**Background**

University labs and firms that show robots to the public want a full-size humanoid robot that walks on two legs, uses rooms built for people, and runs their own software. Robots are built to order and sold singly, about 50 a year. It is a premium product: performance for its weight counts before price. The maker is a precision machine shop. Moulds that need thousands of pieces to pay are out, and two fitters build each robot with bench tools.

**Goals**

- Height 1.6 to 2.0 m, legs straight.
- 19 powered axes in the body, plus two five-finger hands.
- Walk at 1.5 m/s on level floors.
- Lower its hips to 550 mm above the floor, and rise again with both hands loaded.
- Hold 2 kg in each hand at arm's length.
- Walk for 30 minutes on a charge; batteries change without tools.
- Sense the space ahead and to both sides.

**Constraints**

- At most 60 kg, complete with hands and batteries.
- Pass an 800 mm doorway with its arms hanging.
- Supply 57.6 V nominal, to suit customers' chargers. Never above 75 V DC, where the Low Voltage Directive begins.
- Two lifting points for a safety gantry, each good for 520 N upward.
- A radio stop takes power from the drives within 1 s.
- Any failed drive can be exchanged without machining its neighbours.
- Indoors, dry, 5 to 35 °C.
- The hands are bought: 0.54 kg each, 24 V, 2 A, RS-485. Each has a 38 mm round wrist spigot, 16 mm long, with four radial M3 threads 8 mm from its shoulder.

The designer's answer:

**What the joints must carry**

I size at the limit: 60 kg plus 4 kg in the hands, 628 N. With thigh and shin of 400 mm each and the ankle 70 mm up, the robot stands 1,805 mm tall.

In the deepest squat the shin leans 50° and the knee is bent 117°. The hips are then 400 cos 50° + 400 cos 67° + 70 = 483 mm up. The knee lies 306 mm ahead of the ankle, so with the load over the ankles each leg needs 314 N × 0.306 m = 96 N m. A one-leg crouch at 80° takes 628 × 0.257 = 161 N m.

On one leg the foot pushes 115.5 mm outside the hip roll axis: 73 N m. Bent level, an upper body taken as 39 kg with its centre 0.35 m ahead loads each hip pitch axis with 67 N m. Waist and hip yaw turn about upright axes and mainly accelerate mass.

**Where nineteen axes go**

Each leg gets hip yaw, roll and pitch, knee and ankle. Each arm gets shoulder pitch and roll, arm yaw and elbow. The waist takes the last one. Ankle roll and wrist rotation would need four more, so the robot balances sideways by stepping, and a hand is set on its forearm in steps of 30°.

**Two motors, four ratios**

A motor for each kind of joint would mean many small batches. Two unit sizes cover everything: nine large ones for waist, hips and knees, ten small ones for shoulders, arms and ankles. That is 450 and 500 a year.

The large motor peaks at 6.8 N m. A single planetary stage of 10:1 at 95 % would ask it for 220 / 9.5 = 23 N m. A compound set, with stepped planets between a fixed and a turning ring, gives 40.8:1 in one short drum.

| Unit | Ratio | Rated / peak, N m |
|---|---|---|
| Waist, hips | 40.8 | 80 / 220 |
| Knee | 62.2 | 117 / 360 |
| Shoulder pitch and roll | 50 | 28 / 75 |
| Ankle | 50 | 28 / 59 |
| Arm yaw, elbow | 24.3 | 14 / 40 |

One crossed roller bearing carries each output, 50 × 80 × 13 or 30 × 55 × 10. Its steel ring sits in an aluminium cap that grows faster. Over 50 K an 80 mm seat opens by 80 × 11.6e-6 × 50 = 0.046 mm, so it is pressed 0.05 tight. Only 0.004 mm is left over, so each cap must be bored to its measured ring.

Hardened dowels carry output torque. They are pressed into the gear, and the links are reamed 0.1 mm over, so any unit of a size fits any of its links. Retaining compound fills the play.

**Keeping weight out of the legs**

A knee unit on the knee axis is simpler. But its motor, gears and main bearing alone weigh 1.36 kg, and 400 mm out they add 1.36 × 0.4² = 0.22 kg m² to the swinging leg. I put it in line with the hip pitch axis and work the shin by a 35 mm crank and a rod, as a parallelogram. The ankle unit likewise sits 95 mm below the knee and works the heel through a 30 mm crank.

The price is a lever that shortens. With the rod held to 12 kN, the knee has 360 N m from 20° to 80°, but 12 kN × 14.2 mm = 170 N m at both ends of its range. The squat's 96 N m still fits.

**A thigh built round 12 kN**

The rod is 7075 aluminium, 19 × 16 mm in its middle. Pinned over 400 mm, that section buckles at 28 kN. At 12 mm thick all along it would go at 12.0 kN. The thinner ends lower the 28 kN somewhat. The lower end bows 11 mm forward past the knee pin, and 12 kN stresses it there to about 300 MPa; 7075 yields near 500. Its fatigue life is still to be worked out.

The rod pulls 23.5 mm from the middle of the unit's bearing, a tilting moment of 282 N m. So the crank is a fork with a second bearing, a needle cup in the outer thigh.

Eight M5 tie bolts clamp thigh, knee unit and hub with about 60 kN. At a friction of 0.15 on a 49 mm radius that holds 441 N m. In a jump hip and knee add to 580 N m, so two dowels carry it into the thigh, 5.9 kN each. A polyurethane buffer ends the knee's bend.

**Hips, waist and trunk**

The hip yaw units stand 175 mm apart, and their 107 mm drums leave 68 mm between them. A waist unit can't go there. A column, 62 mm across at its foot, rises instead, and the waist unit sits on it inside the torso. A dog on the column stops the waist at ±140°, so nobody can wind up the cables.

The trunk is a box of 6061 plates. Two decks guide the batteries, and milled seats hold the shoulder units at 25°. Two M8 eye bolts in the top plate take the gantry's hooks.

**Arms, and a lead that must not be sheared**

Payload and hand, 2.54 kg at 413 mm, load the elbow with 10.3 N m of its rated 14. At 745 mm they load shoulder roll with 18.6 of 28.

The hand's 5 mm lead could hang outside the shoulder, but the shoulder cap passes the torso by about 2 mm and would cut it. A finer lead runs through the hollow shafts of the three upper units instead, beside the arm's own lead. Together they fill (4 × 1.8² + 2 × 1.2²) / 6² = 44 % of the bore. The thick lead starts at a socket in the upper arm and crosses only the elbow, as a free bow. Each leg has one chain of power and RS-485 from unit to unit.

**Energy and stopping**

I estimate 20 A on the drive rail while walking, 1.15 kW, and 0.1 kW for computers and sensors. One 432 Wh pack lasts 21 minutes; two last about 41. Sixteen cells reach 67.2 V when full; eighteen would pass 75 V. Braking energy goes into two 3.3 ohm resistors from 71 V, 71² / 3.3 × 2 = 3.1 kW, and from 74 V into the motor windings.

On a stop the drives damp the robot down, and 0.5 s later the rail is cut.

**Metal and skins at fifty a year**

Unit housings are turned from 7075, and brackets, thighs, shins and feet are milled from it. Pins are 16MnCr5, case-hardened and ground where needles run on them. The chest and thigh covers are vacuum-formed ABS on plain plugs, which asks for 3° of draft and bonded ribs for the screws. Most other covers need bosses or pockets, so they are sintered in PA12. Gear sets, motors, bearings, packs, computers, sensors and hands are bought.

**Assembly and service**

Units are built first, on the bench. The pelvis takes the yaw units, column and waist; the legs grow downward, each lead plugged into the next unit. The trunk frame has been bolted up bare and square beforehand, reamed for its dowels through both pieces, and parted; now it is built up on the waist. Its shells, the head, the arms, the skirt and the packs follow. A drive comes out by its mounting and output screws once its neighbours are off and the compound is parted.

**Check against the brief**

- Height: met, 1,805 mm.
- Axes: met, 19 and two hands.
- Walking at 1.5 m/s: to be tested. Swinging the leg back at twice that speed takes 3.0 / 0.87 = 3.4 rad/s; the hip gives 23.
- Squat: met by calculation, 483 mm; rising to be tested.
- 2 kg a hand: the arm holds it at peak torque, but the hand's maker gives no payload, so the grip is to be tested. So is holding it out for long, since the arm's own weight uses most of what is left at the shoulder.
- 30 minutes: about 41 estimated, to be tested. Packs latch in by hand: met.
- Sensing: the lidar looks ahead and to both sides, the depth camera ahead and down; their range through the visor is to be tested. The closed head blocks the view behind.
- Mass: the design mass is 48.1 kg. Adding up the pieces suggests about 55 kg, 8 % under 60, too close for an estimate to settle; to be weighed.
- Doorway: met, about 640 mm over the hands' leads, with the upper arms 3° to 4° out as drawn.
- Supply: 57.6 V, met; the 75 V ceiling is to be tested under hard braking.
- Lifting: the eye bolts are rated at 140 kg each against 53 kg; the frame is to be proof-loaded.
- Stop within 1 s: 0.5 s by design, plus the receiver's delay; to be tested.
- Exchangeable drives: met, with the links' dowel holes 0.1 mm over.
- Hands: the wrist cup's 38 mm bore, its four screws 8 mm in and 24 V 4 A for the pair match them; the spigot's tolerance is to be asked of the maker.
- Two fitters, bench tools: not shown; pressing forces and hours are to be worked out.
- 5 to 35 °C: to be tested. The bearing seats allow 50 K of warming if bored to their rings.
- Price: not costed.

Known weak spots: there are no brakes, so the robot sinks without power, and can topple onto someone. The legs should fold slowly once the rail is cut, and that is missed: a circuit that shorts the leg motors' windings without the rail has still to be worked out, with the folding speed from the windings' resistance and inductance. The model doesn't have it, and before release the legs must be timed folding with it. While the drives are live, and after a stop until the robot lies or hangs still, a barrier keeps people beyond its reach and, off the gantry, beyond its fall with arms overhead and a last step counted in. Tipping over its toes, it comes down 0.11 + 2.39 = 2.5 m ahead. The 0.5 s before the rail is cut add 0.75 m at 1.5 m/s, and a visitor who leans over the barrier reaches 1.5 m (ISO 13857), which makes 4.75 m. So each robot comes with sixteen steel crowd barriers, 2 m long and 1.1 m high, that hook into a ring with its sides 5.0 m from the middle; each metre of walk takes one more. The 0.25 m to spare covers 0.17 s of delay in the radio receiver, which must be measured first. Under 1.4 m the standard also wants a second safeguard where the risk is high; that has still to be chosen. On the gantry, bent level with its arms out, it reaches 1.56 m, with the leaning visitor 3.06 m, and eleven barriers stand 3.4 m off. All this costs floor space at shows. With 628 N on one foot, the ankle's 59 N m holds the load only 94 mm ahead of its axis, short of the 110 mm toe, and beyond that it must step. The joint ranges alone don't keep thighs off the skirt and arms off the chest, so the controller must refuse any move that would bring them together, whatever the customer's software asks for; the model doesn't have that software yet. A hand caught there could be crushed, which is the barrier's second purpose. The barriers are bought, and the model doesn't have them.

design.py (build123d, millimetres) builds the pieces and their assembly, and ends with product, the parts list, where each made piece names the folder of its shop programs. Its other words: bodies: what moves as one, the first standing still; joins: how the copies of a body hold; joints: a tree, each at 0 in the pose drawn; stops: copies that meet at the end of a range; loops: pins that close a linkage; couples: gears, screws, belts and cables; cables: drawn only; order: each copy with the way it comes from, and how far; show: about six seconds of the product at work; yearly: how many are made in a year; spec: the ratings, loads, sizes and flows of such a product; drives: what moves each axis; tools: tool points with their payload; balances: it walks, flies, swims or balances; tolerances: datums, sizes and fits that matter, by piece. Part 1 of 6:

FILE: design.py
"""Full-size walking humanoid: 19 axes, two five-finger hands. It faces -Y; its left is +X."""
import functools
import math
from bisect import bisect
from itertools import accumulate
from types import SimpleNamespace

from build123d import *


# ---------------------------------------------------------------- standard parts
CLEAR = {2: 2.4, 2.5: 2.9, 3: 3.4, 4: 4.5, 5: 5.5, 6: 6.6, 8: 9}  # ISO 273, medium
PITCH = {2: 0.4, 2.5: 0.45, 3: 0.5, 4: 0.7, 5: 0.8, 6: 1, 8: 1.25}  # ISO 261, coarse
CAP_HEAD = {2: (3.8, 1.5), 2.5: (4.5, 2), 3: (5.5, 2.5), 4: (7, 3), 5: (8.5, 4), 6: (10, 5)}  # ISO 4762: head, key
BUTTON_HEAD = {3: (5.7, 1.65, 2), 4: (7.6, 2.2, 2.5), 5: (9.5, 2.75, 3)}  # ISO 7380: head, height, key
SUNK_HEAD = {3: (6.72, 1.86, 2), 4: (8.96, 2.48, 2.5), 5: (11.2, 3.1, 3), 6: (13.44, 3.72, 4)}  # ISO 10642
COUNTERBORE = {2: 4.4, 2.5: 5, 3: 6, 4: 7.5, 5: 9, 6: 11}
CLOSE = 0.2  # ISO 273, fine: the hole over a screw up to M3
TAPPING_PILOT = 2.3  # for a 2.9 tapping screw in PA12
LEAD_IN = 0.4  # chamfer on bores, spigots and shaft ends
SLIP = 0.04  # play of a pilot or a bonded seat, off the shaft
SUN_TIGHT, CUP_TIGHT = 0.06, 0.03  # interference of a sun gear's ground shank, which goes in with retaining compound; a needle cup's bore is R7
K5, TUBE_TIGHT = 0.01, 0.02  # what a ball bearing's journal stands over its size; interference of a cable tube in its output gear
SHIM, NIP = 0.3, 0.04  # a roller bearing's outer ring is measured in its cap, and its shim picked in steps of 0.025, so that the two stand NIP over their seat
END_FLOAT, SEAL_SQUEEZE = 0.2, 0.3  # of a rotor; at a seal's lip and at its rim
STATOR_GAP, STATOR_KEY, KEYWAY = 0.04, (3, 6), (3.05, 1.2)  # a stator slides in with thermal paste, and a set screw in its keyway takes the torque: nothing is bonded or baked
CORD, CORD_SQUEEZE = 2, 0.4  # the O-ring that presses stator and front shield against the ring gear
TUBE_SEAL, FELT = (4, 3), (2.5, 2)  # the two seals on a cable tube: what they are wider than it, and their length
DOWEL, SMALL_DOWEL, DOWEL_OUT = (4, 12), (3, 8), 4  # ISO 2338 m6; DOWEL_OUT: how far they stand out
DOWEL_SLOT, DOWEL_PLAY = 0.6, 0.1  # what a dowel's slot is longer than wide; the room of a unit's dowels in what slides over them, which retaining compound fills
GROMMET = (20, 26, 31, 1.5)  # bore, hole, lips, panel
# Every screw and nut that runs in metal gets medium threadlocker

# ---------------------------------------------------------------- drive units
# Axis Z, output face at z = 0
# A lead is three loose strands of fine wire in PTFE, which bear a joint's twist: two power cores and a twisted pair (RS-485)
PAIR = 1.8
TRUNK = SimpleNamespace(core=3.8)  # 6 mm2, with ring lugs M4
THICK = SimpleNamespace(core=3.2, hole=3, pads=(-3.5, 3.5, 10.5), tail=26, pins=(-3.6, 3.6, 12.5), plug=(15.6, 8.2, 14))  # 4 mm2; XT60 and JST GH. plug: wide, high, and long outside its socket
THIN = SimpleNamespace(core=1.8, hole=1.75, pads=(-4.2, 0, 5.8), tail=14, pins=(-2.5, 2.5, 11), plug=(10.2, 5.2, 10.5))  # 1 mm2; XT30 and JST GH
FINE = SimpleNamespace(core=1.2, window=(8.5, 3), aside=1.7)  # 0.34 mm2; Micro-Fit. It only passes through a unit: how far it lies beside and over the XT30, and off the cable tube's axis
LEG = SimpleNamespace(
    name="Leg", d=107, waist=95, nose=86, nose_end=1, mount=10, cap=4, bore=90, back=61.5, web=1.5, length=90, dome=91, dome_round=12, band=(17, 10),
    mount_circle=98, mount_screw=5, mount_count=8, mount_length=16, mount_tap=11, out_circle=38, out_screw=5, out_count=8, keep_screw=3,
    dowel=5, dowel_long=20, dowel_out=5, bush=20, flange=60, seal=70, pilot=26, pilot_high=2, cross=(50, 80, 13), cross_at=3.5, cross_tight=0.05, cross_grams=(157, 113),
    module=1, teeth=(23, 22, 67), tooth=7.5, gear=72, gear_end=35, sun=16, ring_circle=81, ring_screw=4, ring_length=12, ring_dowel=DOWEL,
    ball=(20, 27, 4), tube=(10, 12), stack_at=40, stack=18, air_gap=68, magnet_bore=58, slots=18, lightening=14, phase_step=40, phase=2.5,
    motor="frameless torque motor 90 x 18, 20 poles, 9000 rpm at 57.6 V, 2.2 N m rated, 6.8 N m peak at 130 A", motor_torque=(2.2, 6.8), motor_grams=(410, 115),
    gear_grams=(150, 190, 200, 28), code=26, board=84, board_at=65.5, board_circle=76, board_screw=2.5, cover_screw=3, lead=THICK, socket=38, pad=(-23, 23, -30, -14))
ARM = SimpleNamespace(
    name="Arm", d=74, waist=66, nose=59, nose_end=0.5, mount=8, cap=3, bore=60, back=48.5, web=1.5, length=66, dome=60, dome_round=3, band=(12, 10),
    mount_circle=67, mount_screw=3, mount_count=6, mount_length=12, mount_tap=7, out_circle=22, out_screw=4, out_count=6, keep_screw=2,
    dowel=3, dowel_long=16, dowel_out=4, bush=9.5, flange=38, seal=46, pilot=12, pilot_high=1.5, cross=(30, 55, 10), cross_at=2.5, cross_tight=0.04, cross_grams=(72, 48),
    module=0.6, teeth=(29, 21, 71), tooth=5, gear=48, gear_end=26, sun=11, ring_circle=54.5, ring_screw=2.5, ring_length=8, ring_dowel=SMALL_DOWEL,
    ball=(15, 21, 4), tube=(6, 8), stack_at=31, stack=14, air_gap=42, magnet_bore=34, slots=12, lightening=5, phase_step=30, phase=1.5,
    motor="frameless torque motor 60 x 14, 10 poles, 4800 rpm at 57.6 V, 0.66 N m rated, 1.85 N m peak at 19 A", motor_torque=(0.66, 1.85), motor_grams=(135, 42),
    gear_grams=(54, 73, 50, 11), code=20, board=55, board_at=52.5, board_circle=48, board_screw=2, cover_screw=2.5, lead=THIN, socket=23.5, pad=(-14, 14, -19.5, -10.5))
PLANETS, CAGE, GEAR_WEB, GEAR_PLAY = 5, 1.3, 1.5, 0.3  # the cage's plates, the output gear's web, and the gap beside them
SUN_MESH, RING_MESH = 0.98, 0.99  # efficiency with the cage held: from the sun to the fixed ring, and from ring to ring
OUT_REACH = 13  # of a link's screws, behind the output face
ROTOR_PLAY, CODE_GAP = 0.8, 2.5  # the rotor's bore over the cable tube; from the code disc to the board
RING_POLES = 10  # on the face of the rotor's encoder ring; both motors have a multiple of them, so that the ring tells the phase at once
TIE_BOLT, TIE_TAP, HUB_RIM, HUB_DOWEL_IN = 65, 11, 6, 7.5  # the knee unit's mounting screws reach through it into the thigh hub; the hub's pilot, and its dowels' depth
NOSE_DOWEL_IN = 7  # how far the dowels beside the knee unit's nose reach into the thigh
KNEE_SOCKET, KNEE_LOOP = (28, 6), [(-6, 11), (8, 35)]  # the knee's socket lies across, inside the thigh hub; its lead reaches it in a loop
BOARD, LEAD_PLAY = 1.6, 0.3  # thickness of all circuit boards; their holes over a soldered lead
COVER_WALL, COIL_END, SHIELD_PLAY = 1.2, 2.5, 0.06
BUSH, BUSH_PLAY, BUSH_OUT = (8, 12, 9), 0.3, 6  # the bonded sleeves that line the cable ways: bore, hole, length; BUSH_OUT: how far a unit's reaches into the next link
PACK_VOLTS = 57.6
ANKLE_PEAK = 59  # N m: the ankle's drivers limit the current
HAND_PAYLOAD = 2
RING_GRIP = 4  # metal under the heads of a unit's mounting screws
HUB_GRIP, THIN_GRIP, THICK_GRIP = 6, 7, 12  # links on a unit's output
LEG_RING, ARM_RING, RING_FLAT = 57, 39, 54  # radii of the rings that hold the units; the thigh swings past the flat on the hip roll unit's

# ---------------------------------------------------------------- axes; heights are above the hip axes
HIP_OUT, HIP_AHEAD, THIGH_OUT = 87.5, 39.5, 115.5
THIGH, SHIN, ANKLE_HIGH = 400, 400, 70
WAIST_Z = 174
SHOULDER_OUT, SHOULDER_UP, SHOULDER_TILT = 155, 430, 25
ROLL_ALONG, ROLL_UNDER = 91, 16.5  # the shoulder's roll axis, from the pitch axis
ARM_YAW_DOWN, ELBOW_DOWN, ELBOW_AHEAD, FOREARM = 134, 198, 18.5, 338
HEAD_TOP = 1805 - THIGH - SHIN - ANKLE_HIGH
RANGE = {"waist": (-135, 135), "hip yaw": (-25, 25), "hip roll": (-25, 25), "hip pitch": (-180, 145), "knee": (-15, 117), "ankle": (-50, 30),
         "shoulder pitch": (-164, 164), "shoulder roll": (-19, 178), "arm yaw": (-74, 255), "elbow": (-72, 150), "finger": (0, 84), "thumb swing": (0, 75), "thumb": (0, 40)}
POSE = {"left": {"hip yaw": -1, "hip roll": -1.2, "hip pitch": -22, "knee": 38.5, "ankle": -16.5, "shoulder pitch": 0, "shoulder roll": 3, "arm yaw": -3, "elbow": -3,
                 "wrist": 15, "finger": 80, "thumb swing": 27, "thumb": 22},
        "right": {"hip yaw": -2, "hip roll": -1.2, "hip pitch": -16.5, "knee": 38.5, "ankle": -22, "shoulder pitch": 0, "shoulder roll": 4, "arm yaw": -3, "elbow": 12,
                  "wrist": 45, "finger": 80, "thumb swing": 40, "thumb": 18}}

# ---------------------------------------------------------------- pelvis and hips
YAW_FACE, ROLL_FACE, PITCH_FACE = 82, 34, 32.5  # output faces, from where the hip's yaw and roll axes cross
PELVIS_THICK, PELVIS_RADIUS = 20, 58
PELVIS_TOP = YAW_FACE + 1 + PELVIS_THICK
COLUMN, COLUMN_BORE, COLUMN_CIRCLE, COLUMN_WINDOW = 62, 48, 55, 138
WAIST_OVERRUN, DOG_HALF, DOG_RADIUS, DOG_ROOT = 5, 7, 39, 3.1  # the waist's hard stop lies so many degrees past its range; the column's dog, and the radius at its root
STOP_INNER, STOP_STEPS = 31, [(45.5, 4), (48, 2.4), (56, 1)]  # the torso base's lug: radii, and depths under the waist's face; its steps clear the hip yaw units' domes
SKIRT_SCREWS = [(-18, 48), (18, 48)]
BUS_BOARD, BUS_AT, BUS_HOLES = (76, 34), (0, 75, 113), [(-33, -12), (33, -12), (-33, 12), (33, 12)]
BUS_PLUGS = {"trunk": (0, 2), "trunk pair": (0, -12.5), "leg": (23, -0.5), "leg pair": (23, -12.5)}
LUGS, LUG_HIGH = (-7, 7), 7  # the trunk's two screw terminals, on both boards
YAW_COLLAR, COVE, YAW_LEAD = (10, 25), 8, (60, 19)  # thickness and foot; the inside radius; height and size of the cable way, which passes an XT60
ROLL_NECK, ROLL_GUSSET = 46, (12, 30)  # half the neck's height; the gussets' face and their inner edge
BAR_WIDE, BAR_HIGH, BAR_Z, BAR_LENSES = 214, 27, 141.5, 33
BAR_SCREWS = [(-30, -82), (30, -82)]

# ---------------------------------------------------------------- legs
KNEE_FACE, ANKLE_FACE = -1, 19
KNEE_CRANK, KNEE_LEVER_ANGLE = 35, 129  # angles from straight back, over the top
ANKLE_CRANK, HEEL_ANGLE = 30, 10
ANKLE_UNIT = (-12, -95)  # from the knee axis
THIGH_HALF, CHEEK_IN, CHEEK_OUT, CHEEK_RADIUS, THIGH_WALL, THIGH_END, KNEE_GAP_Z = 30, 26, 39, 21, 2.5, 4, -330
THIGH_RIBS, CHEEK_ROOT = (-70, -155, -240, -320), (-12, -300)
SHIN_HALF, BEAM_HALF, SHIN_HEAD, SHIN_DRUM, BEAM_TOP = 25, 13, 23, 42, -152
SHIN_POCKETS = [(-35, -51), (-25, -142), (7, -141)]
FORK_ROUND, FORK_LOW = 6.1, (-13, -24)  # the ends of the slots that the knee rod works in; the shin's, in front and behind
CRANK_CHEEK, CRANK_TIP, CRANK_BRIDGE, CRANK_LOCK = 6, 15, (11, -3.5), -65  # the knee crank: its outer cheek, the radius round its pin, the corner of the bridge between its cheeks, the set screw's angle, square to the flank
JOURNAL, JOURNAL_ROOT, JOURNAL_BOSS, JOURNAL_RIB = (20, 25, 12.5), 1.5, 40, 6  # inner ring LR 20 x 25 x 12.5 on the knee crank; the outer thigh's boss for it, and that boss's rib
BUFFER, BUFFER_STUD, BUFFER_X, BUFFER_ARM, NOSE_GAP = (35, 20), (8, 10), 6, 47.5, 6  # the shin's back meets it at the end of the knee's range; squeezed 8 mm, 10 degrees on, it has taken a collapse (70 J)
LEAD_SLOT, LEAD_FLOOR, LEAD_Y, LEAD_BOW = (-16, -7), -12, -9, 27  # the ankle's lead passes in front of the knee pin, in a slot of its own; its slack is a bow inside the thigh
LEAD_CLAMP, CLAMP_SCREWS, SHIN_CLAMP = (20, 8, 4), [(-6, 0), (6, 0)], (-14, 6.5, -46)
SHIN_SCREWS = ((-200, 60), (-330, 45))  # height and length of the screws through the shin's covers
KNEE_NEEDLE, KNEE_ROD_NEEDLE, ANKLE_NEEDLE, ANKLE_ROD_NEEDLE = (16, 22, 12), (14, 20, 12), (12, 18, 12), (10, 14, 10)  # HN1612, HN1412, HK1212, HK1010
CRANK_NEEDLE = (25, 32, 12)  # HK2512
NEEDLES = {25: (2.5, 22, 1), 16: (2, 28, 1), 14: (2, 25, 1), 12: (2, 17, 1), 10: (1.5, 18, 0.5)}  # by bore: needle, count, the cup's wall
ROD_PLAY, PIN_PLAY, PIN_ROOT = 0.5, 0.02, 0.5  # PIN_ROOT: the radius under a hardened pin's head
PIN_CAP, PIN_CAP_THICK, PIN_TAP = 20, 3.5, 10
ROD_EYE, ROD_BELLY, ROD_NECK = 17, 2, 70  # the knee rod: its eyes' radius; how much thicker its middle is on each side, and how far from the eyes
ROD_PIN_HEAD, ROD_PIN_END = (18, 1.2), -17  # the heads of the knee rod's pins, and the seat of the lower one's cap
KNEE_WASHER, ANKLE_WASHER, WASHER_SUNK = (16, 30, 1.5), (12, 24, 1.5), 0.65  # ISO 6525 thrust washers; their recesses leave 0.3 of play in the forks
ANKLE_EYE, HEEL_EYE = 15, 11  # the shin's radius round the ankle pin; the lugs' round the heel pin
SHIN_HOLE = 5  # the covers' screws pass through the shin
CAP_RADIUS, CAP_HIGH, CAP_EARS, CAP_RIM = 45, 25.5, 50, 5
CAP_NOTCH = 27  # degrees from straight back: the caps' notches begin square to their wall
TOE, HEEL, FOOT_HALF, SOLE, FOOT_PLATE = 110, 68, 44, 6, 5
SHOE_SCREWS = [(-20, -80), (20, -80), (0, 52)]

# ---------------------------------------------------------------- torso frame
FRAME_IN, FRAME_DEEP, PLATE, YOKE, BULKHEAD = 86, 47, 8, 4, 4
FRAME_OUT, SHEET_OUT, FRAME_TOP = FRAME_IN + PLATE, 97, 652
DECKS, DECK_BACK, DECK_GUIDE, DECK_WINDOW = (278, 417), 75, 1.5, 58
FRAME_SCREW_Y, TOP_SCREW_Y, SHELL_SCREW_Y, EDGE_TAP = 22, 25, 39, 12
BULKHEAD_SCREWS, YOKE_SCREWS = (295, 400), (442, 545, 635)
FRAME_DOWEL_Y, YOKE_DOWEL_Z = 10, 590
RESISTOR, RESISTOR_Z, RESISTOR_EARS, RESISTOR_PINS = (49, 28, 15), 297, [(-19.85, -10.7), (19.85, 10.7)], 36  # the HS50 case
THERMOSTAT, THERMOSTAT_STUD, THERMOSTAT_Z, THERMOSTAT_TABS = (16, 10), (4, 6), 314, (4, 14)  # over each resistor; its tabs' place and height
SHELL_SCREWS = [(-SHELL_SCREW_Y, z) for z in (205, 255, 460, 515)] + [(SHELL_SCREW_Y, z) for z in (205, 380, 460, 515)]
PACK_WIDE, PACK_DEEP, PACK_X, PACK_CATCH, PACK_THUMB = 82, 143, 43, 2.6, (18, 14)  # PACK_THUMB: the latch's pad, and how far it lies under the lid
PACK_PLAY, PACK_NOSE = (0.8, 0.6), 2  # in the bay's width and height; the lead-in round the pack's front
PACK_GAP, PACK_PAD, PACK_PAD_Z = 2, (50, 14, 3), 320  # a foam pad holds the pack back against its catch; a push takes it 1 mm further, so that the catch always springs up
PACK_LOW, PACK_HIGH = DECKS[0] + PLATE / 2 - DECK_GUIDE, DECKS[1] - DECKS[0] - PLATE + 2 * DECK_GUIDE - PACK_PLAY[1]
SOCKET_Z, SOCKET, SOCKET_EARS, SOCKET_FLANGE, SOCKET_IN = 300, (30, 14), [(-22, 0), (22, 0)], 2.8, 9
SOCKET_FLOAT, SOCKET_LEAD_IN, SOCKET_SLEEVE, SOCKET_WASHER = 1, 1.2, (3.2, 5, 3), (3.2, 9, 0.8)  # the socket floats each way on two sleeves, and the pack's recess centres it
POWER_BOARD, POWER_Z, STANDOFF = (170, 116), 380, 5
POWER_HOLES = [(s * x, y) for x, y in ((60, -52), (79, 40)) for s in (-1, 0, 1)]
POWER_PLUGS = {"battery": (43, -41), "pack pair": (48, -52), "trunk": (0, -41), "trunk pair": (-16, -53.5), "waist": (22.5, -58), "waist pair": (-25, -53.5), "sensor": (66, -32), "speaker": (37, -52),
               "resistor": (79, -24), "thermostat": (68, -24), "lidar": (6, 50), "arm": (56, 48), "arm pair": (66.5, 48), "hand": (40, 48), "computer": (22, 48)}  # left of each pair
COMPUTER, COMPUTER_Z, COMPUTER_HOLES = (117, 112, 38), 496, [(x, y) for x in (-47.5, 47.5) for y in (-47.5, 47.5)]
IMU_HIGH, RADIO_HIGH, MODULE_X, MODULE_EARS = 14, 22, 71, [(0, -24), (0, 24)]
SHOULDER_FACE, SEAT_THICK, SEAT_HALF, SEAT_SCREWS, SEAT_DOWELS, SEAT_TAP, HORN_END = 12, 16, 22, 17, 10, 10.5, 25
EYE_X, EYE_Y, NECK_TOP, NECK_CIRCLE, HEAD_CIRCLE, COLLAR_SCREWS = 98, 11, 740, 46, 26, [(-36, 0), (36, 0)]
HEAD_SHEET, HEAD_BEND, HEAD_HALF, HEAD_TOE, HEAD_SPINE, HEAD_ROOF, HEAD_BROW, HEAD_FLAP, HEAD_TILT = 5, 7.5, 28, 20, 47, 883, -34, 32, 25
HEAD_HOLE = 3.6  # ISO 273, coarse
LIDAR_Y, LIDAR_HOLES = 2, [(x, y) for x in (-18, 18) for y in (-20, 20)]
CAMERA_HOLES, CAMERA_ALONG = [(-22.5, 0), (22.5, 0)], 21
VISOR_SCREWS, VISOR_SCREW_Y, VISOR_TURN = [(60.15, 760, 14.5), (72.8, 850, 3)], -8, 5.7  # (x, z, lean) on the visor's side, which is turned so far ahead

# ---------------------------------------------------------------- what the chest shows
CHEST_SEAM_LOW, SHELL_SEAM = 266, 430
NECK_LINE, NECK_LINE_RADIUS, NECK_LINE_ANGLE, GROOVE = 631, 150, 25, 2  # the groove under the neck's opening: its lowest point, its arc and its width
BACK_WIDE, NAPE, NAPE_RADIUS = 378, 656.7, 120  # the back's width; the lowest point and the arc of the land round its neck
BELLY_LAND = [(-83, 300), (-50.5, 352, 60), (-47.5, 425, 5), (-28, 429)]  # (y, z): the belly's flanks end square here, where they are LAND thick
LAMP_Z, LAMP = 611, (30, 15)
HOOD_LOW, HOOD_MID, HOOD_TOP, HOOD_HALF, SCOOP_LOW, SCOOP_FLOOR, HOOD_EARS, HOOD_SEAT = 495, 510, 533, 62, 476, 108.6, 70, 92
SPEAKER_Z, SPEAKER_X, SPEAKER, SPEAKER_SEAT, GRILLE_HOLE = 309, 27, 36, 96, 2.4
HATCH_Z, HATCH, HATCH_SEAT, HATCH_MAGNETS = 236.5, (122, 33), 94, 50

# ---------------------------------------------------------------- arms and hands
ARM_ROLL_FACE, ELBOW_FACE, SHOULDER_HUB = 39, 24, 22
SPINE_HALF, SPINE_RIB, SLEEVE_SCREW = 19.5, 3, (5, -18)
SLEEVE_LAND = [(0, -142), (-20, -141, 12), (-28, -131)]  # (x, z): over the elbow's lead the sleeve's front wall ends square, where it is LAND thick
HANGER_HALF, HANGER_RIB, HANGER_FRONT, HANGER_REAR = 26, 7, (33, -44), (53, 8)  # the arm yaw bracket's ribs: (y, z) of their top corners
CAP_LINE = -16  # the seam round the shoulder caps
WRIST_LONG, WRIST, WRIST_BORE, WRIST_CIRCLE, WRIST_SCREW_AT = 38, 46, 38, 24, 8
FOREARM_HALF, FOREARM_SCREWS, CROOK, CROOK_HALF = 16, (130, 260), 98, 25  # the crook's notch takes the hand's lead when the arm folds
HAND_LEAD, HAND_SOCKET, HAND_WINDOW = 5, (-20, 8, -85), (-28, -5, 8)  # the hand's own lead; its socket in the upper arm; the slot that passes both: its ends, from the top tie, and its width
TIE, TIE_HEAD, TIE_BRIDGE, TIE_PLAY = (2.5, 1), (4.7, 3.6, 5), 1.7, 1  # cable tie 2.5 x 100: strap and head; the wall that it goes round, and its slots' room
ARM_TIES, FOREARM_TIE = [(5, 27, -33, 28), (3, -27, -120, -20), (3, 27.9, -110, -35)], (13, -57, -33.5, 25)  # (x, y, z) on the sleeve's wall, and the lead's slant
FINGER_WIDE, FINGER_THICK, FINGER_PITCH, PHALANX, FINGERTIP, KNUCKLE = 16.5, 17, 19, 42, 44, (4, -106)
FINGER_CRANK, FINGER_CRANK_ANGLE = 5, 132
THUMB_AT, THUMB_OUT, THUMB_RAKE = (-14, -42, 22), 24, 45

# ---------------------------------------------------------------- skin. Rows: along, across (2), deep or high (2), fullness
WALL, BODY_WALL, SEAM, LAND = 2, 2.5, 0.8, 1  # LAND: what is left of a sintered wall that is trimmed on the slant
DRAFT, TRIM = 3, 5  # formed shells: their draft, and how far above the plug's base they are trimmed
LINER, GLUE_GAP = 2, 0.05  # the printed ribs that are bonded into them
TORSO_LOW = 175
TORSO_ROWS = [(TORSO_LOW - TRIM, -133, 133, -100, 98, 3, -3), (270, -131, 131, -102, 100, 3, -3), (376, -131, 131, -105, 102, 3, -3), (440, -133, 133, -108, 105, 3, -3),
              (485, -138, 138, -110, 107, 3, -3), (530, -157, 157, -109, 107, 2.8, -3), (560, -180, 180, -107, 105, 2.6, -3), (586, -201, 201, -104, 102, 2.5, -3),
              (618, -195, 195, -97, 95, 2.5, -3), (648, -170, 170, -84, 82, 2.5, -3), (666, -124, 124, -66, 64, 2.5, -3), (679, -70, 70, -38, 36, 2.3, -3)]
SKIRT_ROWS = [(58, -168, 168, -96, 96, 2.8, -3), (100, -174, 174, -103, 102, 2.8, -3), (128, -175, 175, -105, 103, 2.8, -3), (150, -158, 158, -104, 102, 3, -3), (172.5, -135, 135, -101, 99, 3, -3)]
SKIRT_LOW, SKIRT_TIP, SKIRT_RIM = 66, (176, 130), (3, 22)  # SKIRT_RIM: the width of the set-back band along the hem, in the middle and at the tips
COLLAR_ROWS = [(650, -79, 79, -73, 71, 2, 0), (676, -78, 78, -68, 68, 2, 0), (695, -63, 63, -57, 57, 2, 0), (712, -50, 50, -52, 50, 2, 0), (724, -51, 51, -58, 52, 2.2, 0)]
HEAD_ROWS = [(713, -46, 46, -60, 50, 2.4, 0), (768, -63, 63, -86, 68, 2.4, 0), (820, -71, 71, -96, 84, 2.3, 0), (858, -74, 74, -97, 89, 2.3, 0), (HEAD_TOP, -74, 74, -97, 89, 2.3, 0)]
COLLAR_LINE, SKIRT_LINE, SLEEVE_LINE = 712, 164, -8  # the seams under the collar's lip, under the skirt's top band, and down the upper arms
CHIN, HEAD_DOME, VISOR_TAB = 725, 66, WALL + 0.15
THIGH_ROWS = [(-436, -46, 44.5, -66, 34, 5, 0), (-392, -46.5, 44.5, -66, 34, 5, 0), (-310, -48, 44.5, -69, 40, 4.5, 0), (-220, -53, 46, -70, 48, 4, 0), (-140, -57, 47, -70, 55, 4, 0), (-102, -59, 47, -69, 58, 4, 0),
              (-70, -59, 47, -68, 61, 4, 0), (-40, -53, 47, -67, 64, 4, 0), (-6, -41, 46.5, -66, 66, 4, 0), (64, -33, 45, -66, 66, 4, 0)]
THIGH_FLARE = [(-30, -45, 56), (-76, -27, 28)]  # (x, z, radius) of the cone that cups the drum from below
DRUM_HOLE, WELL = 2 * LEG_RING + 2, 7  # WELL: the holes down to the covers' screws
KNEE_NOTCH = (-404, -326)  # where the covers end over the knee, in front and behind
GUARD_ROWS = [(-390, -34, 34, -24, 28, 3, 2), (-330, -37, 37, -28, 32, 3, 2), (-240, -40, 40, -38, 42, 3, 2), (-180, -41, 41, -46, 50, 3.3, 2), (-128, -39, 39, -53, 57, 3.7, 2)]
CALF_ROWS = [(-362, -19, 19, -18, 23, 4, 2.8), (-290, -21, 21, -24, 29, 3.5, 2.8), (-210, -24, 24, -34, 39, 3, 2.8), (-154, -24, 24, -29, 34, 3, 2.8)]
SHOE_ROWS = [(-HEEL, -40, 40, -106, -22, 3.5, -64), (-10, -41, 41, -112, -16, 3.5, -64), (25, -42, 42, -114, -14, 3, -64), (55, -44, 44, -108, -20, 2.8, -64), (TOE, -44, 44, -104, -24, 2.8, -64)]
SHOULDER_ROWS = [(-103, -42, 42, -43, 60, (3.5, 2.4), 8), (-60, -44, 44, -45, 60, (3.5, 2.4), 8), (-8, -48, 48, -48, 60, (3.5, 2.3), 8), (48, -48, 48, -48, 60, (3.5, 2.3), 8)]
UPPER_ARM_ROWS = [(-185, -33, 33, -27, 30, 4, 0), (-140, -31, 31, -27, 29, 4, 0), (-80, -28, 28, -27, 27, 4.3, 0), (-30, -28, 28, -27, 27, 4.3, 0), (-1, -31, 31, -30, 30, 3.2, 0)]
FOREARM_ROWS = [(47, -36, 36, -36, 4, 4, -14), (100, -36, 36, -35, 21, 3.5, -6), (150, -34, 34, -33, 30, 2.6, 0), (220, -30, 30, -29, 29, 2.4, 0), (299, -26, 26, -26, 26, 2.3, 0)]
PALM_ROWS = [(0, -21, 21, -22, 22, 2.2, 0), (25, -17, 19, -32, 32, 3, 0), (60, -14, 17, -39, 39, 4, 0), (95, -10, 15, -39, 39, 5, 0)]


# ================================================================ drawing helpers
def polar(radius, angle, centre=(0, 0)):
    return (centre[0] + radius * math.cos(math.radians(angle)), centre[1] + radius * math.sin(math.radians(angle)))


def circle_of(diameter, count, first=None):
    """Places on a bolt circle; unless told otherwise they straddle the X axis."""
    return [polar(diameter / 2, (180 / count if first is None else first) + 360 * k / count) for k in range(count)]


def shifted(places, u, v):
    return [(x + u, y + v) for x, y in places]


def outline(corners):
    """A face through corners (u, v); a third number rounds the corner, or chamfers it if it is negative."""
    points, ends, edges = [Vector(c[0], c[1]) for c in corners], [], []
    for k, corner in enumerate(corners):
        p, size = points[k], corner[2] if len(corner) > 2 else 0
        a, b = (points[k - 1] - p).normalized(), (points[(k + 1) % len(points)] - p).normalized()
        half = math.radians(a.get_angle(b)) / 2
        back = size / math.tan(half) if size > 0 else -size
        ends.append((p + a * back, p + b * back))
        if size > 0:
            edges.append(Edge.make_three_point_arc(ends[-1][0], p + (a + b).normalized() * size * (1 / math.sin(half) - 1), ends[-1][1]))
        elif size < 0:
            edges.append(Edge.make_line(*ends[-1]))
    edges += [Edge.make_line(ends[k - 1][1], ends[k][0]) for k in range(len(ends)) if (ends[k - 1][1] - ends[k][0]).length > 1e-6]
    face = Face(Wire(edges))
    return face if face.normal_at().Z > 0 else -face


def facing(a, b):
    """The way that the tangent from one circle (u, v, radius) to the next faces."""
    return math.degrees(math.atan2(b[1] - a[1], b[0] - a[0]) - math.acos((a[2] - b[2]) / math.dist(a[:2], b[:2])))


def belt(*circles):
    """A face whose edge runs anticlockwise round circles (u, v, radius); a negative radius makes a hollow."""
    spans, edges = [], []
    for (u0, v0, r0), (u1, v1, r1) in zip(circles, circles[1:] + circles[:1]):
        out = facing((u0, v0, r0), (u1, v1, r1))
        spans.append(out)
        edges.append(Edge.make_line(polar(r0, out, (u0, v0)), polar(r1, out, (u1, v1))))
    for k, (u, v, r) in enumerate(circles):
        sweep = (spans[k] - spans[k - 1]) % 360 - 360 * (r < 0)
        edges.append(Edge.make_three_point_arc(*(polar(r, spans[k - 1] + sweep * f, (u, v)) for f in (0, 0.5, 1))))
    face = Face(Wire(edges))
    return face if face.normal_at().Z > 0 else -face


def turn(corners, mode=Mode.ADD):
    """Revolves a profile (radius, z) about Z."""
    revolve(Plane.XZ * outline(corners), Axis.Z, mode=mode)


def slab(sketch, low, high, plane=Plane.XY, mode=Mode.ADD):
    """Extrudes a sketch, or a list of corners, from low to high above the plane."""
    sketch = outline(sketch) if isinstance(sketch, list) else sketch
    extrude(plane.offset(low) * sketch, high - low, dir=plane.z_dir, mode=mode)


def posts(places, diameter, low, high, plane=Plane.XY, mode=Mode.ADD):
    """Round bosses at places (u, v), from low to high above the plane."""
    with BuildSketch() as rounds:
        with Locations(*places):
            Circle(diameter / 2)
    slab(rounds.sketch, min(low, high), max(low, high), plane, mode)


def drill(places, diameter, low, high, plane=Plane.XY):
    posts(places, diameter, low, high, plane, Mode.SUBTRACT)


def cones(places, wide, narrow, face, into, plane=Plane.XY):
    """90 degree countersinks in the face at that height; into is the way (+1, -1) they narrow."""
    depth = (wide - narrow) / 2
    with Locations(*[plane.location * Pos(u, v, face + into * depth / 2) for u, v in places]):
        Cone(*((wide / 2, narrow / 2)[::into]), depth, mode=Mode.SUBTRACT)


def seat(places, diameter, mouth, end, plane=Plane.XY):
    """Bores with a lead-in at the mouth."""
    drill(places, diameter, mouth, end, plane)
    cones(places, diameter + 2 * LEAD_IN, diameter, mouth, 1 if end > mouth else -1, plane)


def counterbored(places, screw, far, head, mouth, plane=Plane.XY):
    """Screw holes: clearance from the far face to the head's seat, and room for the head from there to the mouth."""
    drill(places, CLEAR[screw], far, head, plane)
    drill(places, COUNTERBORE[screw], head, mouth, plane)


def countersunk(places, screw, far, face, plane=Plane.XY):
    drill(places, CLEAR[screw], far, face, plane)
    cones(places, SUNK_HEAD[screw][0], CLEAR[screw], face, 1 if far > face else -1, plane)


def ring(inner, outer, low, high, edge=0):
    """Profile of a plain ring, by its diameters."""
    return [(inner / 2, low, -edge), (outer / 2, low, -edge), (outer / 2, high, -edge), (inner / 2, high, -edge)]


def oblong(u0, u1, v0, v1, radius=0):
    return [(u0, v0, radius), (u1, v0, radius), (u1, v1, radius), (u0, v1, radius)]


def both(corners):
    """Completes an outline that is symmetric about u = 0."""
    return corners + [(-c[0], *c[1:]) for c in corners[::-1] if c[0]]


# ================================================================ screws and pins
def make_screw(standard, d, length):
    tip = [(0, -length), (d / 2, -length, -0.12 * d)]
    with BuildPart() as screw:
        if standard == "ISO4762":
            (head, key), top = CAP_HEAD[d], d
            turn(tip + [(d / 2, 0), (head / 2, 0), (head / 2, top, -0.1 * d), (0, top)])
        elif standard == "ISO7380":
            head, top, key = BUTTON_HEAD[d]
            turn(tip + [(d / 2, 0), (head / 2, 0), (head / 2, 0.2 * top), (0.33 * head, top, 0.5 * d), (0, top)])
        elif standard == "ISO10642":
            (head, sunk, key), top = SUNK_HEAD[d], 0
            turn(tip + [(d / 2, -sunk), (head / 2, 0), (0, 0)])
        else:  # ISO 4026 set screw
            key, top = d / 2, 0
            turn(tip + [(d / 2, 0), (0, 0)])
        slab([polar(key / math.sqrt(3), a) for a in range(0, 360, 60)], top - 0.4 * d, top, mode=Mode.SUBTRACT)
    return screw.part


def make_dowel(d, length):
    with BuildPart() as pin:
        turn([(0, 0), (d / 2, 0, -0.3), (d / 2, length, -0.3), (0, length)])
    return pin.part


def make_tapping_screw():
    with BuildPart() as screw:
        turn([(0, -9.5), (0.3, -9.5), (1.45, -7.2), (1.45, 0), (2.75, 0), (2.75, 2.4, 1.2), (0, 2.4)])
        for u, v in ((1.4, 0.3), (0.3, 1.4)):
            slab(oblong(-u, u, -v, v), 1.1, 2.4, mode=Mode.SUBTRACT)
    return screw.part


def make_ring(inner, outer, high, edge=0):
    """Washers and spacers."""
    with BuildPart() as part:
        turn(ring(inner, outer, 0, high, edge))
    return part.part


def make_thrust_washer(shaft, outer, thick):
    return make_ring(shaft + 0.2, outer, thick, 0.3)


def make_needle_bearing(sizes, cup):
    (d, big, wide), (needle, count, wall) = sizes, NEEDLES[sizes[0]]
    lip, end = d / 2 + 0.2 * needle, wall + 0.2 * needle + 0.3
    with BuildPart() as part:
        if cup:
            turn([(lip, 0), (big / 2, 0, 0.8 * wall), (big / 2, wide, 0.8 * wall), (lip, wide), (lip, wide - wall), (big / 2 - wall, wide - wall), (big / 2 - wall, wall), (lip, wall)])
        else:
            turn(ring(d + 0.6 * needle, d + 1.5 * needle, wall + 0.1, wide - wall - 0.1))  # the cage; a full set of needles has grease in its place
            posts(circle_of(d + needle, count, 0), needle - 0.02, end, wide - end)
    return part.part


def make_thin_nut():
    with BuildPart() as part:  # ISO 4035 M8
        slab(circle_of(15, 6, 0), 0, 4)
        turn([(4, 0), (7.6, 0, -1), (7.6, 4, -1), (4, 4)], Mode.INTERSECT)
    return part.part


def make_cable_bush():
    bore, hole, long = BUSH
    with BuildPart() as part:
        turn([(bore / 2, 0, 1), ((hole - BUSH_PLAY) / 2, 0), ((hole - BUSH_PLAY) / 2, long), (bore / 2, long, 1)])
    return part.part


def make_threaded_insert():
    with BuildPart() as part:
        turn(ring(3, 4, -4, 0))
    return part.part


# ================================================================ sculpted bodies
def arch(row, side, slope=0):
    """Points and end tangents of the outline above (+1) or below (-1) mid, where it is widest. n: 2 an ellipse, 3 full, 6 nearly square. It leans in by slope, the draft."""
    x, y0, y1, z0, z1, n, mid = row
    y, half, (high, power) = (y0 + y1) / 2, (y1 - y0) / 2, (z1 - mid, n[0]) if side > 0 else (z0 - mid, n[1])
    lean = min(slope * abs(high), 0.6 * half)
    turns = [k * math.pi / 400 for k in range(401)]
    rise = [abs(math.sin(t)) ** (2 / power) if 0 < k < 400 else 0 for k, t in enumerate(turns)]
    fine = [Vector(x, y + (half - lean * r) * math.copysign(abs(math.cos(t)) ** (2 / power), math.cos(t)), mid + high * r) for t, r in zip(turns, rise)]
    run = [0, *accumulate((b - a).length for a, b in zip(fine, fine[1:]))]
    spots = [(bisect(run, s := run[-1] * k / 12) - 1, s) for k in range(1, 12)]
    points = [fine[0], *(fine[i] + (fine[i + 1] - fine[i]) * ((s - run[i]) / (run[i + 1] - run[i])) for i, s in spots), fine[-1]]
    return points, [Vector(0, -lean, way * high).normalized() * (run[-1] / 12) for way in (1, -1)]


def cross_section(*arches):
    """Two arches, or one that a straight line closes."""
    edges = [Edge.make_spline(points, ways, parameters=list(range(13)), scale=False) for points, ways in arches]
    return Wire(edges if len(edges) > 1 else [edges[0], Edge.make_line(edges[0] @ 1, edges[0] @ 0)])


def rounded(row, depth, how):
    """Rows that close an end over depth: a "dome", or a "barrel" about Y that narrows at its tip."""
    x, y0, y1, z0, z1, n, mid = row
    y, out = (y0 + y1) / 2, []
    for f in (0.12, 0.2, 0.3, 0.4, 0.5, 0.6, 0.7, 0.8, 0.87, 0.93, 0.97, 0.99, 1):
        wide = f if how == "dome" else 1 - (1 - f) ** 3 * 0.8
        out.append((x + depth * (1 - math.sqrt(1 - f * f)), y + (y0 - y) * wide, y + (y1 - y) * wide, mid + (z0 - mid) * f, mid + (z1 - mid) * f, n, mid))
    return out


def even(rows):
    """Rows at even steps, on curves that pass through the given ones and never overshoot them: a loft through uneven sections bulges."""
    flat = [(*r[:5], *(r[5] if isinstance(r[5], tuple) else (r[5], r[5])), r[6]) for r in rows]
    steps = [math.hypot(b[0] - a[0], max(abs(v - u) for u, v in zip(a[1:5], b[1:5]))) for a, b in zip(flat, flat[1:])]
    rates = [[(v - u) / h for u, v in zip(a, b)] for a, b, h in zip(flat, flat[1:], steps)]
    slopes = [rates[0], *([2 * p * q / (p + q) if p * q > 0 else 0 for p, q in zip(a, b)] for a, b in zip(rates, rates[1:])), rates[-1]]
    out, count = [], min(max(round(sum(steps) / 17), 20), 40)
    for i in range(count):
        s, k = i * sum(steps) / (count - 1), 0
        while k < len(steps) - 1 and s > steps[k]:
            s, k = s - steps[k], k + 1
        t, h = s / steps[k], steps[k]
        r = [(1 + 2 * t) * (1 - t) ** 2 * a + t * (1 - t) ** 2 * h * p + t * t * (3 - 2 * t) * b + t * t * (t - 1) * h * q for a, b, p, q in zip(flat[k], flat[k + 1], slopes[k], slopes[k + 1])]
        out.append((*r[:5], (r[5], r[6]), r[7]))
    return out


def laid(rows, wall, start, end):
    rows = [(*r[:5], r[5] if len(r) > 5 else 2.5, r[6] if len(r) > 6 else (r[3] + r[4]) / 2) for r in rows]
    if wall:
        slope = lambda k, i: (rows[min(k + 1, len(rows) - 1)][i] - rows[max(k - 1, 0)][i]) / (rows[min(k + 1, len(rows) - 1)][0] - rows[max(k - 1, 0)][0])
        rows = [(r[0], *(r[i] + wall * math.hypot(1, slope(k, i)) * (1 if i % 2 else -1) for i in range(1, 5)), *r[5:]) for k, r in enumerate(rows)]
    for way, how in ((1, start), (-1, end)):
        first, rest = (rows[0], rows[1:]) if way > 0 else (rows[-1], rows[-2::-1])
        first = (first[0] + way * (wall if how else -bool(wall)), *first[1:])
        rows = ((rounded(first, way * max(how[0] - wall, 1), how[1]) if how else [first]) + rest)[::way]
    return even(rows)


def body(rows, wall=0.0, start=None, end=None, side=0, at=Plane.XY):
    """A smooth solid along X through rows (x, y0, y1, z0, z1, n, mid); n is (above, below) if they differ.
    start, end: (depth, kind) closes that end. With wall: the room inside. side: 1 or -1 gives only what lies above or below mid."""
    rows = [(*r[:6], r[6] - side * bool(wall)) for r in laid(rows, wall, start, end)]
    return Solid.make_loft([at * cross_section(*[arch(r, s) for s in ((side,) if side else (1, -1))]) for r in rows])


UPRIGHT = Plane((0, 0, 0), x_dir=(0, 0, 1), z_dir=(0, 1, 0))  # rows rise: z, x, y
FORWARD = Plane((0, 0, 0), x_dir=(0, -1, 0), z_dir=(0, 0, 1))  # rows run ahead: -y, x, z
SIDE, FRONT = Plane.YZ, Plane.XZ  # sketches in (y, z) with heights along +X; in (x, z) with heights along -Y
FAR = 250


def neighbours(items):
    return list(zip(items[:1] + items[:-1], items[1:] + items[-1:]))


def plug(rows, side, wall=0.0, start=None, end=None):
    """The front (-1) or rear (+1) half of an upright body, with draft; it reaches past the seam, where it is trimmed. With wall: what an even sheet of that thickness covers."""
    rows, sections = laid([(*r[:6], -side * TRIM) for r in rows], 0, start, end), []
    steep = [min(math.hypot(1, max(abs(b[1] - a[1]), abs(b[2] - a[2])) / (b[0] - a[0])), 4) for a, b in neighbours(rows)]
    arches = [arch(r, side, math.tan(math.radians(DRAFT)) * s) for r, s in zip(rows, steep)]
    for (points, ways), (before, after) in zip(arches, neighbours([points for points, _ in arches])):
        around = [ways[0], *(b - a for a, b in neighbours(points)[1:-1]), ways[1]]
        inside = [p + (b - a).cross(t).normalized() * side * wall for p, a, b, t in zip(points, before, after, around)]
        for k in (0, -1):
            inside[k].Z = points[k].Z - side * bool(wall)
        if points is before or points is after:  # the ends stay flat
            inside = [Vector(inside[6].X, p.Y, p.Z) for p in inside]
        sections.append(UPRIGHT * cross_section((inside, ways)))
    base, *others = sorted(Solid.make_loft(sections).faces(), key=lambda face: side * face.center().Y)
    return Solid(Shell([Face(base.outer_wire()), *others]))


def keep_half(front, at=0):
    """Trims a shell at its upright seam."""
    low, high = (SEAM / 2 - at, FAR) if front else (-FAR, -SEAM / 2 - at)
    slab(oblong(-FAR, FAR, -4 * FAR, 4 * FAR), low, high, FRONT, Mode.INTERSECT)


def mirrored(piece):
    with BuildPart() as part:
        add(piece)
        mirror(about=Plane.YZ, mode=Mode.REPLACE)
    return part.part


# ================================================================ drive units: made pieces
def mount_holes(u):
    return circle_of(u.mount_circle, u.mount_count)


def out_holes(u):
    return circle_of(u.out_circle, u.out_count)


def dowel_holes(u):
    """The dowels carry the output's torque; they stand between its screws."""
    return [place for k, place in enumerate(circle_of(u.out_circle, u.out_count, 0)) if 2 * k % u.out_count]


def slip_hole(u):
    """A unit's dowels are pressed into one piece; the others are reamed to slide over them, so that any unit fits any link."""
    return u.dowel + DOWEL_PLAY


def keep_holes(u):
    """Two small screws that hold flange and output gear together until the link is bolted on."""
    return circle_of(u.out_circle, 2, 0)


def cap_holes(u):
    """Two more hold the bearing cap, until the unit's mounting screws clamp it."""
    return circle_of(u.mount_circle, 2, 0)


def ring_holes(u):
    return circle_of(u.ring_circle, u.mount_count)


def ring_dowels(u):
    return circle_of(u.ring_circle, u.mount_count // 2, 0)


def cover_holes(u):
    return circle_of(u.mount_circle, 4)


def board_holes(u):
    return circle_of(u.board_circle, 3, 90)


def radial(angle, depth):
    """The plane whose normal points out of a unit at that angle and depth."""
    return Plane((0, 0, -depth), x_dir=(0, 0, 1), z_dir=(*polar(1, angle), 0))


def key_plane(u):
    """The set screw that keys the stator."""
    return radial(90, u.stack_at + u.stack - 3)


def hub_dowels():
    """They carry the hip's torque from the thigh hub into the knee unit."""
    return circle_of(LEG.mount_circle, 2, 0)


def nose_dowels():
    """They carry the hip's torque and the knee's reaction, which add in a jump, from the knee unit into the thigh."""
    return circle_of(LEG.mount_circle, 2, 90)


def cross_end(u):
    return u.cross_at + u.cross[2]


def planet_step(u):
    """The depth at which the planets' two rows of teeth meet."""
    return cross_end(u) + 3 + u.tooth


def ring_seat(u):
    return planet_step(u) + 0.2


def tube_start(u):
    """The output gear's face, inside the roller bearing."""
    return u.cross_at + 3


def cap_seat(u):
    return u.mount + u.board_screw + 0.1

def housing(u, knee=False):
    """The roller bearing's shim lies in the front of its inner shoulder, and the ring gear is bolted to the back. The knee's is a plain drum round its tie bolts."""
    r, face, inner, neck0, neck1 = u.d / 2, u.mount + u.cap, u.gear / 2 + 0.5, u.mount + u.band[0], u.back - u.band[1]
    neck, shim = [] if knee else [(r, -neck0), (u.waist / 2, -neck0), (u.waist / 2, -neck1), (r, -neck1)], u.cross[1] / 2 + 0.2
    with BuildPart() as part:
        turn([(u.nose / 2, -face, -LEAD_IN), (r, -face, -0.3), *neck, (r, -u.back, -0.5), (u.bore / 2, -u.back, -LEAD_IN), (u.bore / 2, -ring_seat(u)), (inner, -ring_seat(u), -0.2),
              (inner, -cross_end(u) - SHIM), (shim, -cross_end(u) - SHIM), (shim, -cross_end(u)), (u.nose / 2, -cross_end(u))])
        if knee:
            drill(mount_holes(u) + circle_of(u.mount_circle, 2 * u.mount_count), CLEAR[u.mount_screw], -face, -u.back)  # beside each bolt, two holes save weight
            drill(hub_dowels(), u.dowel, -u.back, u.dowel_long + 1 - HUB_DOWEL_IN - u.web - u.back)
            drill(nose_dowels(), u.dowel, -face, NOSE_DOWEL_IN - u.mount - u.dowel_long - 1)
        else:
            drill(mount_holes(u), u.mount_screw, -face, -face - u.mount_tap)
        drill(cap_holes(u), u.board_screw, -face, -face - 7)
        drill(ring_holes(u), u.ring_screw, -cross_end(u), -ring_seat(u))
        drill(ring_dowels(u), u.ring_dowel[0], -cross_end(u), -ring_seat(u))
        drill(cover_holes(u), u.cover_screw, -u.back, -u.back + 2 * u.cover_screw + 2.5)
        drill([(0, 0)], STATOR_KEY[0], u.bore / 2 - 1, r, key_plane(u))
    return part.part


def bearing_shim(u):
    return make_ring(u.gear + 1.5, u.cross[1], SHIM)


def bearing_cap(u):
    """The unit's nose. It holds the seal and the roller bearing, whose seat stays tight until it is 50 K warm. The mounting screws draw it against the housing."""
    r, nose, face, end, bore = u.d / 2, (u.nose - SLIP) / 2, u.mount + u.cap, cross_end(u) - 0.1, (u.cross[1] - u.cross_tight) / 2
    with BuildPart() as part:
        turn([(u.seal / 2, -u.nose_end, -0.3), (nose, -u.nose_end, -LEAD_IN), (nose, -u.mount), (r, -u.mount, -0.3), (r, -face, -0.3), (nose, -face), (nose, -end, -0.3),
              (bore, -end, -LEAD_IN), (bore, -u.cross_at - NIP), (u.seal / 2, -u.cross_at - NIP)])
        drill(mount_holes(u), CLEAR[u.mount_screw], -u.mount, -face)
        if u is LEG:  # at the knee, dowels pass through it
            drill(nose_dowels(), CLEAR[u.mount_screw], -u.mount, -face)
        counterbored(cap_holes(u), u.board_screw, -face, -cap_seat(u), -u.mount)
    return part.part


def output_flange(u):
    """The roller bearing centres it; the dowels pass through it from the output gear into the link."""
    end, mouth = tube_start(u) - 0.1, u.bush / 2
    with BuildPart() as part:
        turn([(mouth, u.pilot_high), (u.pilot / 2 - SLIP / 2, u.pilot_high, -LEAD_IN), (u.pilot / 2 - SLIP / 2, 0), (u.flange / 2, 0, -0.3), (u.flange / 2, -u.cross_at, -0.3),
              (u.cross[0] / 2, -u.cross_at), (u.cross[0] / 2, -end, -LEAD_IN), (mouth, -end)])
        drill(out_holes(u), CLEAR[u.out_screw], 0, -end)
        drill(dowel_holes(u), slip_hole(u), 0, -end)
        counterbored(keep_holes(u), u.keep_screw, -end, -keep_seat(u), 0)
    return part.part


def keep_seat(u):
    return u.keep_screw + 0.3


def cable_tube(u):
    """Pressed into the output gear: it shields the lead from the rotor and carries the output's code disc. Two seals run on its hard coat."""
    with BuildPart() as part:
        turn(ring(u.tube[0], u.tube[1] - SLIP, 0.7 - u.board_at, -tube_start(u), 0.3))
    return part.part


def board_bush(u):
    """Lines the driver board's hole; the lead bends over its rounded mouth."""
    bore, r, top = u.tube[0] / 2, (u.tube[1] - BUSH_PLAY) / 2, -u.board_at - BOARD
    with BuildPart() as part:
        turn([(bore, 0.2 - u.board_at), (r, 0.2 - u.board_at), (r, top), (bore + 2.5, top), (bore + 2.5, top - 1.5), (bore, top - 1.5, 1.5)])
    return part.part


def output_bush(u):
    """Lines the output flange; the lead bends over its rounded mouth."""
    bore, r = u.tube[0] / 2, (u.bush - BUSH_PLAY) / 2
    with BuildPart() as part:
        turn([(bore, -tube_start(u)), (r, -tube_start(u), -LEAD_IN), (r, BUSH_OUT), (bore, BUSH_OUT, round(r - bore - 0.6))])
    return part.part


def planet_circle(u):
    return u.module * (u.teeth[0] + u.teeth[1])


def cage_ring(u):
    """Inside and outside diameter of the planets' cage."""
    return [planet_circle(u) + s * 14 * u.module for s in (-1, 1)]


def ball_seats(u):
    """The depths of the rotor's two shoulders, which its bearings lie against."""
    return u.stack_at + 1.5, u.stack_at + u.stack - u.ball[2]


def front_shield(u):
    """Dished to clear the planets' cage."""
    r, hub, ball, dish = (u.bore - SHIELD_PLAY) / 2, u.ball[1] / 2 + 2, u.ball[1] / 2, cage_ring(u)[1] / 2 + 0.5
    floor, end, rim = planet_step(u) + u.tooth + CAGE + GEAR_PLAY, ball_seats(u)[0], u.bore / 2 - 2
    with BuildPart() as part:
        turn([(ball - 0.8, -floor), (dish, -floor), (dish, -u.gear_end), (r, -u.gear_end, -LEAD_IN), (r, -u.stack_at), (rim, -u.stack_at), (rim, -shield_back(u)),
              (hub, -shield_back(u)), (hub, -end), (ball, -end, -0.3), (ball, u.ball[2] - end), (ball - 0.8, u.ball[2] - end)])
    return part.part


def shield_back(u):
    return u.stack_at - COIL_END - 0.3


def phase_holes(u):
    """Each motor lead runs straight from its coil to the driver board."""
    return [polar(u.board_circle / 2, 270 + k * u.phase_step) for k in (-1, 0, 1)]


def encoder_room(u):
    return u.code + 9


def pole_ring(u):
    """Bore and outside of the rotor's encoder ring. Its chip stands over the outer edge, where the field is as strong along the ring as across it."""
    return u.code + 1, u.code + 7


def shield_rim(u):
    return u.stack_at + u.stack + CORD - CORD_SQUEEZE


def rear_shield(u):
    r, room, ball, front, rear = (u.bore - SHIELD_PLAY) / 2, encoder_room(u) / 2, u.ball[1] / 2, ball_seats(u)[1], u.back + u.web
    rim, lip = shield_rim(u), front + u.ball[2] + END_FLOAT
    with BuildPart() as part:
        turn([(ball, -front, -0.3), (room + 1.5, -front), (room + 1.5, -u.back), (u.bore / 2 - 2.5, -u.back), (u.bore / 2 - 2.5, -rim), (r, -rim, -0.3), (r, -u.back), (u.d / 2 - 0.1, -u.back),
              (u.d / 2 - 0.1, -rear), (room, -rear), (room, -lip - 1), (ball - 0.8, -lip - 1), (ball - 0.8, -lip), (ball, -lip)])
        posts(board_holes(u), 2 * u.board_screw + 0.5, -rear, -u.board_at)
        drill(board_holes(u), u.board_screw, -u.back, -u.board_at)
        drill(cover_holes(u), u.cover_screw + CLOSE, -u.back, -rear)
        drill(phase_holes(u), 2 * u.phase, -u.back, -rear)
        if u is LEG:  # at the knee, tie bolts and dowels pass through it
            drill(mount_holes(u) + hub_dowels(), CLEAR[u.mount_screw], -u.back, -rear)
    return part.part


def sun_end(u):
    return ball_seats(u)[1] - 1


def rotor_end(u):
    return u.board_at - CODE_GAP - 1.7


def rotor_shaft(u):
    """The sun gear is pressed into the hub only: under the bearing's thin journal its shank runs free. The seal in its rear end keeps the gears' grease from the code disc."""
    (front, rear), journal, rim = ball_seats(u), (u.ball[0] + K5) / 2, u.magnet_bore / 2 - SLIP / 2
    bore, start, free = (u.tube[1] + ROTOR_PLAY) / 2, front - u.ball[2], u.sun / 2 + 0.25
    seal, floor = (u.tube[1] + TUBE_SEAL[0]) / 2, TUBE_SEAL[1] - rotor_end(u)
    with BuildPart() as part:
        turn([(free, -start, -0.3), (journal, -start, -0.3), (journal, -front), (journal + 1, -front), (journal + 1, -front - 0.5), (rim, -front - 0.5, -LEAD_IN),
              (rim, -rear + 0.5, -LEAD_IN), (journal + 1, -rear + 0.5), (journal + 1, -rear), (journal, -rear), (journal, -rotor_end(u), -0.3), (seal, -rotor_end(u), -0.3),
              (seal, floor), (bore, floor), (bore, -sun_end(u)), (u.sun / 2, -sun_end(u)), (u.sun / 2, -front - 1), (free, -front)])
        drill(circle_of((u.ball[0] + u.magnet_bore) / 2 + 1, 6), u.lightening, -front, -rear)
    return part.part


def port_at(u):
    return u.board_at + BOARD + u.lead.plug[1] / 2


def port_outline(u):
    """The window in which the driver's two sockets stand; their plugs go in from outside."""
    wide, high, _ = u.lead.plug
    return oblong(-wide / 2 - 2, u.lead.pins[2] + 4, -port_at(u) - high / 2 - 1.5, -port_at(u) + high / 2 + 1, 2.2)


def unit_cover(u, port=True):
    rim, r = u.back + u.web, u.dome / 2
    with BuildPart() as part:
        turn([(r - COVER_WALL, -rim, -0.3), (u.d / 2, -rim), (u.d / 2, -rim - 2, -0.5), (r, -rim - 2), (r, -u.length, u.dome_round), (0, -u.length), (0, -u.length + COVER_WALL),
              (r - COVER_WALL, -u.length + COVER_WALL, u.dome_round - COVER_WALL)])
        drill(cover_holes(u), CLEAR[u.cover_screw], -rim, -rim - 2)
        if port:
            slab(port_outline(u), 0, r, SIDE, Mode.SUBTRACT)
    return part.part


def driver_board(u, wire):
    with BuildPart() as part:
        posts([(0, 0)], u.board, 0, BOARD)
        drill([(0, 0)], u.tube[1], 0, BOARD)
        drill(board_holes(u), u.board_screw + CLOSE, 0, BOARD)
        drill(phase_holes(u), u.phase + LEAD_PLAY, 0, BOARD)
        drill([(wire.tail, y) for y in wire.pads[:2]], wire.hole, 0, BOARD)  # the lead to the next unit
    return part.part


def make_leg_housing():
    return housing(LEG)


def make_arm_housing():
    return housing(ARM)


def make_leg_bearing_cap():
    return bearing_cap(LEG)


def make_arm_bearing_cap():
    return bearing_cap(ARM)


def make_leg_bearing_shim():
    return bearing_shim(LEG)


def make_arm_bearing_shim():
    return bearing_shim(ARM)


def make_leg_board_bush():
    return board_bush(LEG)


def make_arm_board_bush():
    return board_bush(ARM)


def make_leg_output_flange():
    return output_flange(LEG)


def make_arm_output_flange():
    return output_flange(ARM)


def make_leg_cable_tube():
    return cable_tube(LEG)


def make_arm_cable_tube():
    return cable_tube(ARM)


def make_leg_output_bush():
    return output_bush(LEG)


def make_arm_output_bush():
    return output_bush(ARM)


def make_leg_front_shield():
    return front_shield(LEG)


def make_arm_front_shield():
    return front_shield(ARM)


def make_leg_rear_shield():
    return rear_shield(LEG)


def make_arm_rear_shield():
    return rear_shield(ARM)


def make_leg_rotor_shaft():
    return rotor_shaft(LEG)


def make_arm_rotor_shaft():
    return rotor_shaft(ARM)


def make_leg_unit_cover(port=True):
    return unit_cover(LEG, port)


def make_arm_unit_cover(port=True):
    return unit_cover(ARM, port)


def make_leg_driver_board():
    return driver_board(LEG, THICK)


def make_arm_driver_board():
    return driver_board(ARM, THIN)


def make_knee_housing():
    return housing(LEG, knee=True)


def make_knee_driver_board():
    return driver_board(LEG, THIN)


def make_waist_cover(port=True):
    with BuildPart() as part:
        add(unit_cover(LEG, port))
        drill([(0, 0)], GROMMET[1], -LEG.length, 2 - LEG.length)  # the legs' trunk passes straight through
    return part.part


def unit_seat(u, plane, recess=0):
    """The bore and screw holes that hold a unit by its nose; plane lies in its output face."""
    if recess:
        drill([(0, 0)], u.d + 1, -u.mount - recess, -u.mount, plane)
    seat([(0, 0)], u.nose, -u.mount, 0, plane)
    counterbored(mount_holes(u), u.mount_screw, -u.mount, RING_GRIP - u.mount, 0, plane)


def output_seat(u, plane, grip, sunk=False):
    """The pilot bore, dowel holes and screw holes of a link that sits on a unit's output."""
    seat([(0, 0)], u.pilot, 0, grip, plane)
    drill(dowel_holes(u), slip_hole(u), 0, grip, plane)
    if sunk:
        countersunk(out_holes(u), u.out_screw, 0, grip, plane)
    else:
        drill(out_holes(u), CLEAR[u.out_screw], 0, grip, plane)
